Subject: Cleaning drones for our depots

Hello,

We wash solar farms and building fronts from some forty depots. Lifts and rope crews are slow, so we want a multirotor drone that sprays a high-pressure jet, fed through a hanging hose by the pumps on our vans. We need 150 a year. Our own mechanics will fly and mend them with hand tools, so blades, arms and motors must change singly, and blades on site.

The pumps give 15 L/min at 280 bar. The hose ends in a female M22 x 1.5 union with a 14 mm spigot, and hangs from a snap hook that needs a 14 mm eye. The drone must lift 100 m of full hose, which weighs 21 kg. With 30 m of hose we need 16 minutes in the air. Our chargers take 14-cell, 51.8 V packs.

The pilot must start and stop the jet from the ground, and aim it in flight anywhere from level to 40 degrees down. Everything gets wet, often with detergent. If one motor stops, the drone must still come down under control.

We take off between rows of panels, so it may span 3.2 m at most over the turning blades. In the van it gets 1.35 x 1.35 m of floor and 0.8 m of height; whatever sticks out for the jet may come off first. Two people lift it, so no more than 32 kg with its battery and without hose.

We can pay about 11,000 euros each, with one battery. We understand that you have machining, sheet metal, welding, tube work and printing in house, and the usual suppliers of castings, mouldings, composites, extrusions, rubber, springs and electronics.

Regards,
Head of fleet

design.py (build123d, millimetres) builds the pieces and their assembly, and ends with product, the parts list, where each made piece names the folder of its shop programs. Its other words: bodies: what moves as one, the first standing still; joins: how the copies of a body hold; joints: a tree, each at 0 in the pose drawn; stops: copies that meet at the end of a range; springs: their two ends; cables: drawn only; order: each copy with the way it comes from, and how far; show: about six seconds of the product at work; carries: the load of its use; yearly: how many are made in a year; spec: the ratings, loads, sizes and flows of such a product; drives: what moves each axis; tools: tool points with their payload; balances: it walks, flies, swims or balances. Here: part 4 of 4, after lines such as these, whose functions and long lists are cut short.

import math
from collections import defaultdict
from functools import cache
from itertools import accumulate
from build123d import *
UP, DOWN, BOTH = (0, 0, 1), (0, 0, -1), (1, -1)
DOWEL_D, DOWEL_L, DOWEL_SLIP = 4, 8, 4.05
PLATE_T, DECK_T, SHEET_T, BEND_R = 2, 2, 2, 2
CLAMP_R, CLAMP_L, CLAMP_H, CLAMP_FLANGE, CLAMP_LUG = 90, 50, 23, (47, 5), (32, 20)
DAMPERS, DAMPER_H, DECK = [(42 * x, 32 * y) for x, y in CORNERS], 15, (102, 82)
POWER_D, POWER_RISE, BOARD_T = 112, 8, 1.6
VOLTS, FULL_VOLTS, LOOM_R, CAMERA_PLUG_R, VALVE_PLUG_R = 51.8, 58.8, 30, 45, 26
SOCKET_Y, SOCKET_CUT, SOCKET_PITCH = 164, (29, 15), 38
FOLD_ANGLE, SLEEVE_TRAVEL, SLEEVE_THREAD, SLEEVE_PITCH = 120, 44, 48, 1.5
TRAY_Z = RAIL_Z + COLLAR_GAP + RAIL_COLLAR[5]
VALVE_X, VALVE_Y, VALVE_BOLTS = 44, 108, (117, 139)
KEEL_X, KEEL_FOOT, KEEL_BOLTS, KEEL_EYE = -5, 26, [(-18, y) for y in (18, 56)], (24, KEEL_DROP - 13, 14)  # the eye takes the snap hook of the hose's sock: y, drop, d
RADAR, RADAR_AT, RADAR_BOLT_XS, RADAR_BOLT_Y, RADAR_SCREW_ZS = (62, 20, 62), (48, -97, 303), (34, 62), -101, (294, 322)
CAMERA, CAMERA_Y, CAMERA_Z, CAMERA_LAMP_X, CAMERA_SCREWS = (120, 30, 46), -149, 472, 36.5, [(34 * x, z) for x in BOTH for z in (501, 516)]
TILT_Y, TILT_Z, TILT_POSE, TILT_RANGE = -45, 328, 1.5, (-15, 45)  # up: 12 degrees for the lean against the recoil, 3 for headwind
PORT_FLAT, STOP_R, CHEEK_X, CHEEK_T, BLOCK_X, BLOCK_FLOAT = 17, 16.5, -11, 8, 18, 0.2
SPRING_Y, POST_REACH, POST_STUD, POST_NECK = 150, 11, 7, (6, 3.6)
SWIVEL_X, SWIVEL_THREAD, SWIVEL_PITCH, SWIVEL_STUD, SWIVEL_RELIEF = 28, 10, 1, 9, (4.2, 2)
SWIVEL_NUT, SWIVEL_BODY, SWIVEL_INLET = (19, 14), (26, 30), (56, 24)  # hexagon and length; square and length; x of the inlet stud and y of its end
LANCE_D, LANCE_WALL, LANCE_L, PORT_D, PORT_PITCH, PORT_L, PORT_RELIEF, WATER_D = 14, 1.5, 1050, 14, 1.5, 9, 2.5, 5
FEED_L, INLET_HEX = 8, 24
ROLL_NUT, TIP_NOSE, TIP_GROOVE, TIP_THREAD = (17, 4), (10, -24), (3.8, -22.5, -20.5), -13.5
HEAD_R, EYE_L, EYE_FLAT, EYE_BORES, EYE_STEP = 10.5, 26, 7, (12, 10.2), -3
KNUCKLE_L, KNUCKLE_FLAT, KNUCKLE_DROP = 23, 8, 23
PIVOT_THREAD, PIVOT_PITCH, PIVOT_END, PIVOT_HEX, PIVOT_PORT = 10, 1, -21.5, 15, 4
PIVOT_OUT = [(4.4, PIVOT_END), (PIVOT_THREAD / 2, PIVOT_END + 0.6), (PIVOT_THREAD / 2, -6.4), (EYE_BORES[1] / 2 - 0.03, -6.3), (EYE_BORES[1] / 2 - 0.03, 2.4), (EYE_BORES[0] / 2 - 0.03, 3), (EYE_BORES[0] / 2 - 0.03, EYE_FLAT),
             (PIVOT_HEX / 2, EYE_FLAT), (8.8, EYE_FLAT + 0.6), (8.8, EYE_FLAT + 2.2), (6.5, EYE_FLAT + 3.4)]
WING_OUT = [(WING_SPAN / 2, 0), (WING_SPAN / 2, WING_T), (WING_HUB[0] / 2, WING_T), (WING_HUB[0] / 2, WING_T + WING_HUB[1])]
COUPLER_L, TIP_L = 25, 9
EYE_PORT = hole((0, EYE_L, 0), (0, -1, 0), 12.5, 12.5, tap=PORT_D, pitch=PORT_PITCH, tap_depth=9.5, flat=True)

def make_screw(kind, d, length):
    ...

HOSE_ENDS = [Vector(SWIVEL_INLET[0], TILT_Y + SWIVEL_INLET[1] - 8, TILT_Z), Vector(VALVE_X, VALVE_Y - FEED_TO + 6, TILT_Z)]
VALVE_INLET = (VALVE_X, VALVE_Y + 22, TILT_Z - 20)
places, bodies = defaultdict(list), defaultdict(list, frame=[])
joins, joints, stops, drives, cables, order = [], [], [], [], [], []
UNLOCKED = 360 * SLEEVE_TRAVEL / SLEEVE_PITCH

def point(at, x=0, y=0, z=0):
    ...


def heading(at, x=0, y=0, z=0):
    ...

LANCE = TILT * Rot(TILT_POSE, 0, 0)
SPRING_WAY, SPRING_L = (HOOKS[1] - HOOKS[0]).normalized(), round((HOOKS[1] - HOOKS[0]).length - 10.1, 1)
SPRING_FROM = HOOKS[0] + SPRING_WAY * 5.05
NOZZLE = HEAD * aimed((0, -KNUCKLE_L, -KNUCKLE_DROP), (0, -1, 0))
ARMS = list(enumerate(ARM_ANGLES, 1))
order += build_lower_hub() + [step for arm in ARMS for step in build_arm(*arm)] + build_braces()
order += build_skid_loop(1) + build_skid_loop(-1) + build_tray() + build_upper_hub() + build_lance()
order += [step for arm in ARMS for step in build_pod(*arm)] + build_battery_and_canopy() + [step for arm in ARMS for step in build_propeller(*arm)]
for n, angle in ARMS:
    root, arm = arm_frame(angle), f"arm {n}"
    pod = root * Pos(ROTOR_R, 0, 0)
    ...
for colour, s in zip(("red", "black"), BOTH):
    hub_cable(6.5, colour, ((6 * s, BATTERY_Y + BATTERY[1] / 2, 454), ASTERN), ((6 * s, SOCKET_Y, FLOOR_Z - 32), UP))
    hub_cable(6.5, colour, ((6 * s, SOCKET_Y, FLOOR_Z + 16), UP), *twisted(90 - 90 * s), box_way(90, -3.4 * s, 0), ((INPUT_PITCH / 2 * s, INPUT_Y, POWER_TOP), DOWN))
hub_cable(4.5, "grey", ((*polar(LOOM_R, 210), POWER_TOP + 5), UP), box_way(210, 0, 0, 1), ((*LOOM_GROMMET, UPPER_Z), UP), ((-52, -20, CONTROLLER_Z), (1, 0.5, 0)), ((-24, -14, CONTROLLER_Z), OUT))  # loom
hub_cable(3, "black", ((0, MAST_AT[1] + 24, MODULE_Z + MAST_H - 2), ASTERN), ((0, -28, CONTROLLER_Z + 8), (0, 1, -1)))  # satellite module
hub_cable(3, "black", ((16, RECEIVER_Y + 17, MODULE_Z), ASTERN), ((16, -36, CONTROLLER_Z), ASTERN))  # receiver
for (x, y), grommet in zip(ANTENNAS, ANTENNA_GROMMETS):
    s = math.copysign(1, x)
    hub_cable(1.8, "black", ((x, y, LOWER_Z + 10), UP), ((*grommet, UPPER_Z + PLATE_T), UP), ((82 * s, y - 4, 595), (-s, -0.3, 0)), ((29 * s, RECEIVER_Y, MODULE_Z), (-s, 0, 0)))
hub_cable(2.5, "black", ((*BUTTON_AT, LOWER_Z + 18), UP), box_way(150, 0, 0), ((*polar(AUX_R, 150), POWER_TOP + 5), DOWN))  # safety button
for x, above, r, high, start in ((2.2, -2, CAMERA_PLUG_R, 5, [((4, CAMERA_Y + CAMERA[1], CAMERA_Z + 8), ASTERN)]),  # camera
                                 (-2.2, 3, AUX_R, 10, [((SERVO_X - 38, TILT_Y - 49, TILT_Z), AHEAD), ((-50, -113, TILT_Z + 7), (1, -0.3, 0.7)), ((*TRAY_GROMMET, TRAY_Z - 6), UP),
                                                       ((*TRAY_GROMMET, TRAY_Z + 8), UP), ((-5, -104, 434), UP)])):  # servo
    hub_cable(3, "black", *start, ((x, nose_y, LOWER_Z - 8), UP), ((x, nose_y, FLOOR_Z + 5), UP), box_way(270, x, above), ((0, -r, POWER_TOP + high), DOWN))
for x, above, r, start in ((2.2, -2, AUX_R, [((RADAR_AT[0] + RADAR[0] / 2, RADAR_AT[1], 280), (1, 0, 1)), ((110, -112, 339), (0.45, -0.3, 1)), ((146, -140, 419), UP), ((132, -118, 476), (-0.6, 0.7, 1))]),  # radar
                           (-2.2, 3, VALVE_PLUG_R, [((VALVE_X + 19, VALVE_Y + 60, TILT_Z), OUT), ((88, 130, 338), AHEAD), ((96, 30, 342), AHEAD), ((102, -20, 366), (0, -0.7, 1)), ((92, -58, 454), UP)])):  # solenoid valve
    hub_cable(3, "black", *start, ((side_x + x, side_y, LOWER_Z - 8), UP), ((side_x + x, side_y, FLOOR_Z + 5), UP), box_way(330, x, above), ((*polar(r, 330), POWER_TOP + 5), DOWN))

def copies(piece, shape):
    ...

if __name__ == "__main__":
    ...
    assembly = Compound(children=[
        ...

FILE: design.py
        *copies("Button screw M5x10", make_screw("ISO7380", 5, 10)),  # Button screw M5x10
        *copies("Cap screw M3x14", make_screw("ISO4762", 3, 14)),  # Cap screw M3x14
        *copies("Cap screw M4x12", make_screw("ISO4762", 4, 12)),  # Cap screw M4x12
        *copies("Cap screw M4x16", make_screw("ISO4762", 4, 16)),  # Cap screw M4x16
        *copies("Cap screw M4x20", make_screw("ISO4762", 4, 20)),  # Cap screw M4x20
        *copies("Cap screw M4x35", make_screw("ISO4762", 4, 35)),  # Cap screw M4x35
    ])


def made(piece, material, finish, **more):
    return {piece: {"folder": piece.lower().replace(" ", "_"), "material": material, "finish": finish, **more}}


def unit(name, material, finish, grams, **more):
    return {"bought": name, "material": material, "finish": finish, "grams": grams, **more}


def stainless(name):
    return {"bought": name, "material": "stainless steel", "finish": "stainless steel"}


def thread(male, d, pitch, start, end):
    return {"male": male, "d": d, "pitch": pitch, "from": list(start), "to": list(end)}


def water_thread(male, at, along):
    return thread(male, PORT_D, PORT_PITCH, Vector(at) + Vector(along) * PORT_RELIEF, Vector(at) + Vector(along) * (PORT_L if male else 10.5))


LAMINATE = "phenolic laminate"
TUBING = "aluminium 6061-T6"
NYLON = "PA6-GF30"
PLATE = "aluminium 6061-T6"
ALLOY, STRONG_ALLOY, SHEET, STAINLESS, BRASS = "aluminium 6061-T6", "aluminium 7075-T6", "aluminium 5052-H32", "stainless steel 304", "brass C360"
CARBON, ANODISED = "#1b1c1f plastic", "black anodised"
STATOR = "frameless brushless outrunner motor 9620, 100 KV, 36 slots, 42 poles, 52 V 2000 W"
SERVO = "waterproof servo 150 kg cm, 65 x 30 x 48, steel gears 350:1, magnetic sensor, travel 90 degrees, 12 V 5 A"
CAMERA_UNIT = "FPV camera 720p with two LED lamps, 12 V 8 W"
SWIVEL = "high-pressure swivel elbow 400 bar, stainless, with ball races and backed PTFE seals, port M10 x 1, 8L union M14 x 1.5"
TIP = "pressure-washer tip 0 degrees, 1.3 mm orifice, 1/4 inch quick plug"
BATTERY_GRAMS = 6500
THRUST, RECOIL, HOSE = 200, 140, 210  # newtons: one rotor at its peak torque, twice the jet's recoil, 100 m of full hose
JET_KG = 0.17  # the water in the lance and the moment of the jet about the tilt axis, given as a weight at the tip
HOSE_EYE = [KEEL_X - SHEET_T / 2, KEEL_EYE[0], TRAY_Z - KEEL_EYE[1] - KEEL_EYE[2] / 2]


def spinning(turns):
    return {f"rotor {n}": 360 * turns * (1 if n % 2 else -1) for n, _ in ARMS}


READY_TO_FOLD = {joint: value for n, _ in ARMS for joint, value in ((f"lock {n}", UNLOCKED), (f"blade {n}a", 90), (f"blade {n}b", -90))}
FOLDED = {f"fold {n}": FOLD_ANGLE for n, _ in ARMS}


product = {
    "name": "Six-rotor hose-fed cleaning drone",
    "yearly": 150,
    "pieces": {
        **made("Lower plate", PLATE, ANODISED),
        **made("Upper plate", PLATE, ANODISED),
        **made("Deck", LAMINATE, CARBON),
        **made("Power box", "PA12", "black plastic"),
        **made("Box seal", "foam", "black foam"),
        **made("Root clamp", ALLOY, ANODISED),
        **made("Canopy", "ASA", "white plastic"),
        **made("Canopy bracket", SHEET, ANODISED),
        **made("Camera bracket", SHEET, ANODISED),
        **made("Radar bracket", SHEET, ANODISED),
        **made("Power board", "FR4", "green"),
        **made("Controller board", "FR4", "green"),
        **made("Lamp board", "FR4", "white"),
        **made("Inner tube", TUBING, ANODISED),
        **made("Outer tube", TUBING, ANODISED),
        **made("Fork socket", STRONG_ALLOY, ANODISED, threads=[thread(True, SLEEVE_THREAD, SLEEVE_PITCH, (-23, 0, 0), (-13, 0, 0))]),
        **made("Tongue socket", STRONG_ALLOY, ANODISED),
        **made("Lock sleeve", ALLOY, ANODISED, threads=[thread(False, SLEEVE_THREAD, SLEEVE_PITCH, (-21, 0, 0), (-11, 0, 0))]),
        **made("Stop ring", ALLOY, ANODISED),
        **made("Arm collar", ALLOY, ANODISED),
        **made("Leg collar", ALLOY, ANODISED),
        **made("Rail collar", ALLOY, ANODISED),
        **made("Pod clamp", ALLOY, ANODISED),
        **made("Controller case", ALLOY, ANODISED),
        **made("Case gasket", "rubber EPDM", "black rubber"),
        **made("Case lid", SHEET, ANODISED),
        **made("Thermal pad", "silicone", "grey rubber"),
        **made("Motor base", ALLOY, ANODISED),
        **made("Motor bell", ALLOY, ANODISED),
        **made("Motor shaft", "stainless steel 420", "stainless steel"),
        **made("Bearing spacer", ALLOY, "aluminium"),
        **made("Propeller seat", STRONG_ALLOY, ANODISED),
        **made("Propeller strap", STRONG_ALLOY, ANODISED),
        **made("Blade CCW", NYLON, "#33383d plastic"),
        **made("Blade CW", NYLON, "#33383d plastic"),
        **made("Lamp cap", "PC", "#d4d7dd translucent plastic"),
        **made("Brace", TUBING, ANODISED),
        **made("Brace end", ALLOY, ANODISED),
        **made("Leg tee", NYLON, "black plastic"),
        **made("Leg A", "aluminium 6061-T4", ANODISED),
        **made("Leg B", "aluminium 6061-T4", ANODISED),
        **made("Skid", ALLOY, ANODISED),
        **made("Splice", ALLOY, ANODISED),
        **made("Cross bar", TUBING, ANODISED),
        **made("Front bar", TUBING, ANODISED),
        **made("Bar end", ALLOY, ANODISED),
        **made("Rail", TUBING, ANODISED),
        **made("Rail tee", NYLON, "black plastic"),
        **made("Rail block", ALLOY, ANODISED),
        **made("Tray", PLATE, ANODISED),
        **made("Hose keel", SHEET, ANODISED),
        **made("Balance spring", "stainless spring steel 301", "stainless steel"),
        **made("Battery cushion", "foam", "black foam"),
        **made("Battery stop", SHEET, ANODISED),
        **made("Stop pad", "foam", "black foam"),
        **made("Tilt shaft", STAINLESS, "stainless steel", threads=[thread(False, PORT_D, PORT_PITCH, (0, PORT_RELIEF - PORT_FLAT, 0), (0, 10.5 - PORT_FLAT, 0)),
                                                                    thread(True, SWIVEL_THREAD, SWIVEL_PITCH, (SWIVEL_X + SWIVEL_RELIEF[1], 0, 0), (SWIVEL_X + SWIVEL_STUD, 0, 0))]),
        **made("Tilt cheek", ALLOY, ANODISED),
        **made("Swivel block", ALLOY, ANODISED),
        **made("Feed nipple", STAINLESS, "stainless steel", threads=[water_thread(True, (0, 0, 0), DOWN), water_thread(True, (0, 0, FEED_L), UP)]),
        **made("Inlet nipple", STAINLESS, "stainless steel", threads=[water_thread(True, (0, 0, 0), DOWN), thread(True, 22, 1.5, (0, 0, 10.5), (0, 0, 22))]),
        **made("Lance", STAINLESS, "black paint"),
        **made("Lance end", STAINLESS, "stainless steel", threads=[water_thread(True, (0, 0, 0), DOWN)]),
        **made("Lance tip", STAINLESS, "stainless steel", threads=[thread(True, PORT_D, PORT_PITCH, (0, 0, -PORT_RELIEF), (0, 0, TIP_THREAD))]),
        **made("Nozzle eye", BRASS, "brass", threads=[thread(False, PORT_D, PORT_PITCH, (0, EYE_L, 0), (0, EYE_L - EYE_PORT["tap_depth"], 0))]),
        **made("Nozzle pivot", BRASS, "brass", threads=[thread(True, PIVOT_THREAD, PIVOT_PITCH, (0, 0, PIVOT_OUT[2][1]), (0, 0, PIVOT_END))]),
        **made("Nozzle knuckle", BRASS, "brass", threads=[water_thread(False, (0, KNUCKLE_L, 0), (0, -1, 0)), thread(False, PIVOT_THREAD, PIVOT_PITCH, (0, 0, -KNUCKLE_FLAT), (0, 0, 0.5))]),
        **made("Wing nut", BRASS, "brass", threads=[thread(False, PIVOT_THREAD, PIVOT_PITCH, (0, 0, 0), (0, 0, WING_OUT[-1][1]))]),
        "Stator core": unit(STATOR, "electrical steel", "dark grey steel", 430),
        "Stator winding": unit(STATOR, "copper", "copper", 170),
        "Magnet ring": unit(STATOR, "steel and NdFeB", "black paint", 195),
        "Motor bearing inner": {"bought": "BEARING 6001"},
        "Motor bearing outer": {"bought": "BEARING 6001"},
        "Tilt bearing inner": {"bought": "BEARING 6802"},
        "Tilt bearing outer": {"bought": "BEARING 6802"},
        "Shaft washer": unit("large washer M5, ISO 7093, 5.3 x 15 x 1.2", "stainless steel", "stainless steel", 1.4),
        "Wave washer": unit("wave spring washer for bearing 6001, 27.6 x 23 x 0.3, 40 N", "spring steel", "bright steel", 0.43, flexible=True),
        "Blade washer": unit("ptfe washer M8, 8.2 x 28 x 1", "PTFE", "grey plastic", 1.2),
        "Canopy washer": unit("white silicone washer 3.2 x 7 x 1", "silicone", "white rubber", 0.04),
        "Blade screw": unit("shoulder screw 8 x 16, M6, ISO 7379, 12.9", "alloy steel 12.9", "zinc steel", 13.5, threads=[thread(True, 6, 1, (0, 0, 0), (0, 0, -11))]),
        "Hinge pin": unit("coiled spring pin 5 x 26, heavy duty, stainless steel, ISO 8748", "hardened stainless steel 420", "stainless steel", 2.7),
        "Dowel": stainless(f"ISO2338 {DOWEL_D}x{DOWEL_L}"),
        "Sleeve O-ring": {"bought": "ORING 44x1.5"},
        "Swivel O-ring": {"bought": "ORING 8x1.5"},
        "Port O-ring": {"bought": "ORING 11.5x1.5"},
        "Tip O-ring": {"bought": "ORING 7.5x1.5"},
        "Upper pivot O-ring": {"bought": "ORING 10x1"},
        "Lower pivot O-ring": {"bought": "ORING 8.5x1"},
        "Friction ring": {"bought": "ORING 12x3"},
        "Clinch nut": stainless("CLINCH M3"),
        "Spring post": unit("grooved spring anchor M8, hexagon 11", "stainless steel", "stainless steel", 9, threads=[thread(True, 8, 1.25, (0, 0, 0), (0, 0, -POST_STUD))]),
        "Blind rivet": unit("blind rivet 3.2 x 7, countersunk, aluminium, grip 2 to 4", "aluminium AlMg3.5", "aluminium", 0.4, set=True),
        "Stop pin": unit("hardened dowel pin 4 m6 x 12, stainless steel, ISO 8734", "hardened stainless steel 420", "stainless steel", 1.2),
        "Corner sleeve": unit("EVA foam skid sleeve 32 x 20 x 180", "foam", "black foam", 12, flexible=True),
        "Battery": unit("lithium polymer battery 14S 51.8 V 22 Ah 25C, with protection board, fuse and thermistor", "lithium polymer", "#1c1d20 plastic", BATTERY_GRAMS),
        "Battery strap": unit("hook-and-loop battery strap 20 x 750, with a buckle", "fabric", "black fabric", 18, flexible=True),
        "Battery socket": unit("anti-spark battery connector 150 A, 300 A for seconds, keyed panel socket with brass inserts", "PA6", "black plastic", 22, threads=[thread(False, 3, 0.5, (SOCKET_PITCH / 2 * s, 0, 0), (SOCKET_PITCH / 2 * s, 0, 4)) for s in BOTH]),
        "Battery plug": unit("anti-spark battery connector 150 A, 300 A for seconds, keyed plug", "PA6", "black plastic", 20),
        "Flight controller": unit("flight controller 5 V 3 W, sealed to IP67, with inertial sensors, barometer, CAN and 12 outputs", "aluminium", "dark grey paint", 90),
        "Satellite module": unit("GNSS receiver and compass 5 V 0.5 W", "ABS", "black plastic", 40),
        "Mast": unit("GNSS stand 36 high, M4 foot", "aluminium", "black paint", 11, threads=[thread(False, 4, 0.7, (0, 0, 0), (0, 0, 8))]),
        "Receiver": unit("radio and video link receiver 2.4 GHz 12 V 3 W, sealed to IP67", "aluminium", "black paint", 55),
        "Antenna": unit("whip antenna 2.4 GHz on an SMA bulkhead", "TPU", "black plastic", 16, threads=[thread(True, 6, 0.75, (0, 0, 0), (0, 0, -10))]),
        "Antenna nut": unit("SMA panel nut", "brass", "gold", 0.5, threads=[thread(False, 6, 0.75, (0, 0, 0), (0, 0, 2))]),
        "Safety button": unit("sealed latching push button, 12 mm barrel, 2 A", "stainless steel 304", "stainless steel", 6, threads=[thread(True, 12, 0.75, (0, 0, 0), (0, 0, -12))]),
        "Button nut": unit("panel nut M12x0.75", "nickel brass", "nickel", 1.1, threads=[thread(False, 12, 0.75, (0, 0, 0), (0, 0, 3))]),
        "Grommet": unit("push-in rubber grommet, bore 12, groove 16 x 2", "rubber", "black rubber", 1.2, flexible=True),
        "Cable bush": unit("flanged rubber cable bush, hole 16, bore 14.4, 8 long", "rubber", "black rubber", 0.5),
        "Lead grommet": unit("silicone sleeve grommet 6.3 x 3.8 x 8", "silicone", "black rubber", 0.2),
        "Phase pin": unit("gold-plated 4 mm plug pin, 22 long, 100 A", "copper alloy", "gold", 2.3),
        "Phase socket": unit("gold-plated 4 mm board socket with sprung contacts, 100 A", "copper alloy", "gold", 1.8),
        "Damper": unit("hollow silicone ball damper 15 x 15, 0.3 N/mm, two M3 inserts", "silicone", "black rubber", 2, threads=[thread(False, 3, 0.5, (0, 0, z), (0, 0, z + 4.5)) for z in (0, DAMPER_H - 4.5)]),  # 16 Hz under the deck
        "Board standoff": unit("brass hexagon spacer M3 x 8, tapped through", "brass", "brass", 1.4, threads=[thread(False, 3, 0.5, (0, 0, 0), (0, 0, POWER_RISE))]),
        "Pillar": unit("aluminium round spacer M3 x 46, threaded, outside 6", "aluminium", "red paint", 2.7, threads=[thread(False, 3, 0.5, (0, 0, 0), (0, 0, 2 * CLAMP_H))]),
        "Camera": unit(CAMERA_UNIT, "ABS", "black plastic", 105, threads=[thread(False, 3, 0.5, (x, 0, z - CAMERA_Z), (x, 8, z - CAMERA_Z)) for x, z in CAMERA_SCREWS]),
        "Camera lamp": unit(CAMERA_UNIT, "PC", "white plastic", 2),
        "Camera lens": unit(CAMERA_UNIT, "glass", "clear", 1),
        "Radar": unit("obstacle radar 24 GHz 12 V 2 W", "ABS", "black plastic", 95, threads=[thread(False, 3, 0.5, (0, RADAR[1] / 2, z - RADAR_AT[2]), (0, RADAR[1] / 2 - 8, z - RADAR_AT[2])) for z in RADAR_SCREW_ZS]),
        "Servo head": unit(SERVO, "aluminium", "black paint", 65),
        "Servo body": unit(SERVO, "aluminium", "#d8234a paint", 70),
        "Servo back": unit(SERVO, "PA6", "black plastic", 30),
        "Servo output": unit(SERVO, "steel", "steel", 7),
        "Servo spacer": unit("aluminium round spacer M4 x 10, plain, outside 8", "aluminium", "black paint", 1),
        "Solenoid valve": unit("high-pressure water solenoid valve 2/2, 400 bar, 12 V 10 W", "stainless steel", "black paint", 380, threads=[water_thread(False, (VALVE_X, VALVE_Y, TILT_Z), (0, 1, 0)), water_thread(False, VALVE_INLET, UP)]
                               + [thread(False, 4, 0.7, (VALVE_X, y, TRAY_Z), (VALVE_X, y, TRAY_Z - 10)) for y in VALVE_BOLTS]),
        "Swivel rotor": unit(SWIVEL, "stainless steel", "stainless steel", 35, threads=[thread(False, SWIVEL_THREAD, SWIVEL_PITCH, (0, 0, SWIVEL_RELIEF[1]), (0, 0, SWIVEL_STUD + 2))]),
        "Swivel body": unit(SWIVEL, "stainless steel", "stainless steel", 130, threads=[thread(True, PORT_D, PORT_PITCH, (SWIVEL_INLET[0], SWIVEL_BODY[0] / 2 + 2, 0), (*SWIVEL_INLET, 0))]),
        "Feed hose": unit("wire-braided pressure-washer hose DN6, 400 bar, 125 long, crimped ends with 8L union nuts M14 x 1.5", "steel and EPDM", "black rubber", 85,
                          threads=[thread(False, PORT_D, PORT_PITCH, end, end + Vector(0, deep, 0)) for end, deep in zip(HOSE_ENDS, (8, -6))]),
        "Quick coupler": unit("pressure-washer quick coupler 1/4 inch, M14 x 1.5 male, 400 bar", "brass", "brass", 48, threads=[water_thread(True, (0, 0, 0), DOWN)]),
        "Nozzle": unit(TIP, "stainless steel", "stainless steel", 14),
        "Nozzle collar": unit(TIP, "PP", "#e02828 plastic", 3),
        "Lock nut M3": stainless("ISO10511 M3"),
        "Lock nut M4": stainless("ISO10511 M4"),
        "Thin nut M8": stainless("ISO4035 M8"),
        "Roll nut": unit("lock nut M14 x 1.5, hexagon 17, 4 thick", "stainless steel", "stainless steel", 3, threads=[thread(False, PORT_D, PORT_PITCH, (0, 0, 0), (0, 0, ROLL_NUT[1]))]),
        **{name: stainless(f"{'ISO4762' if name.startswith('Cap') else 'ISO7380'} {name.split()[-1]}") for name in places if " screw M" in name},
    },
    "bodies": dict(bodies),
    "joins": joins,
    "joints": joints,
    "stops": stops,
    "drives": drives,
    "tools": [{"on": "Nozzle-1", "at": point(NOZZLE, z=COUPLER_L + TIP_L), "payload_kg": JET_KG}, {"on": "Hose keel-1", "at": HOSE_EYE, "payload_kg": 21}],
    "balances": True,
    "springs": [{"copy": "Balance spring-1", "from": ["lance", list(SPRING_FROM)], "to": ["frame", list(SPRING_FROM + SPRING_WAY * SPRING_L)]}],
    "cables": cables,
    "order": order,
    "carries": [{"on": ["Hose keel-1"], "newtons": HOSE}],
    "show": [{"light": True, "seconds": 0.2}, {"move": spinning(1), "seconds": 0.8}, {"move": {**spinning(3), "lance": 11}, "seconds": 1.2, "steady": True},
             {"move": {**spinning(6), "lance": -6}, "seconds": 1.6, "steady": True}, {"move": {**spinning(7), "lance": 0}, "seconds": 0.8},
             {"move": READY_TO_FOLD, "seconds": 0.8}, {"move": FOLDED, "seconds": 1.2}],
    "spec": {
        "size": [2020, None, None], "grams": 22700 + BATTERY_GRAMS, "volts": VOLTS, "run_hours": 0.27,
        "mates": [["Inlet nipple-1", "M22x1.5"]],
        "loads": [{"on": "Propeller seat-1", "newtons": THRUST, "way": UP}, {"on": "Nozzle-1", "newtons": RECOIL, "way": heading(LANCE, y=1)}, {"in": "Lance-1", "bar": 280}],
        "flows": [{"of": "water", "bar": 280, "in": [VALVE_INLET[0], VALVE_INLET[1], VALVE_INLET[2] - 16], "out": point(NOZZLE, z=COUPLER_L), "bore": 3.5}],
    },
}
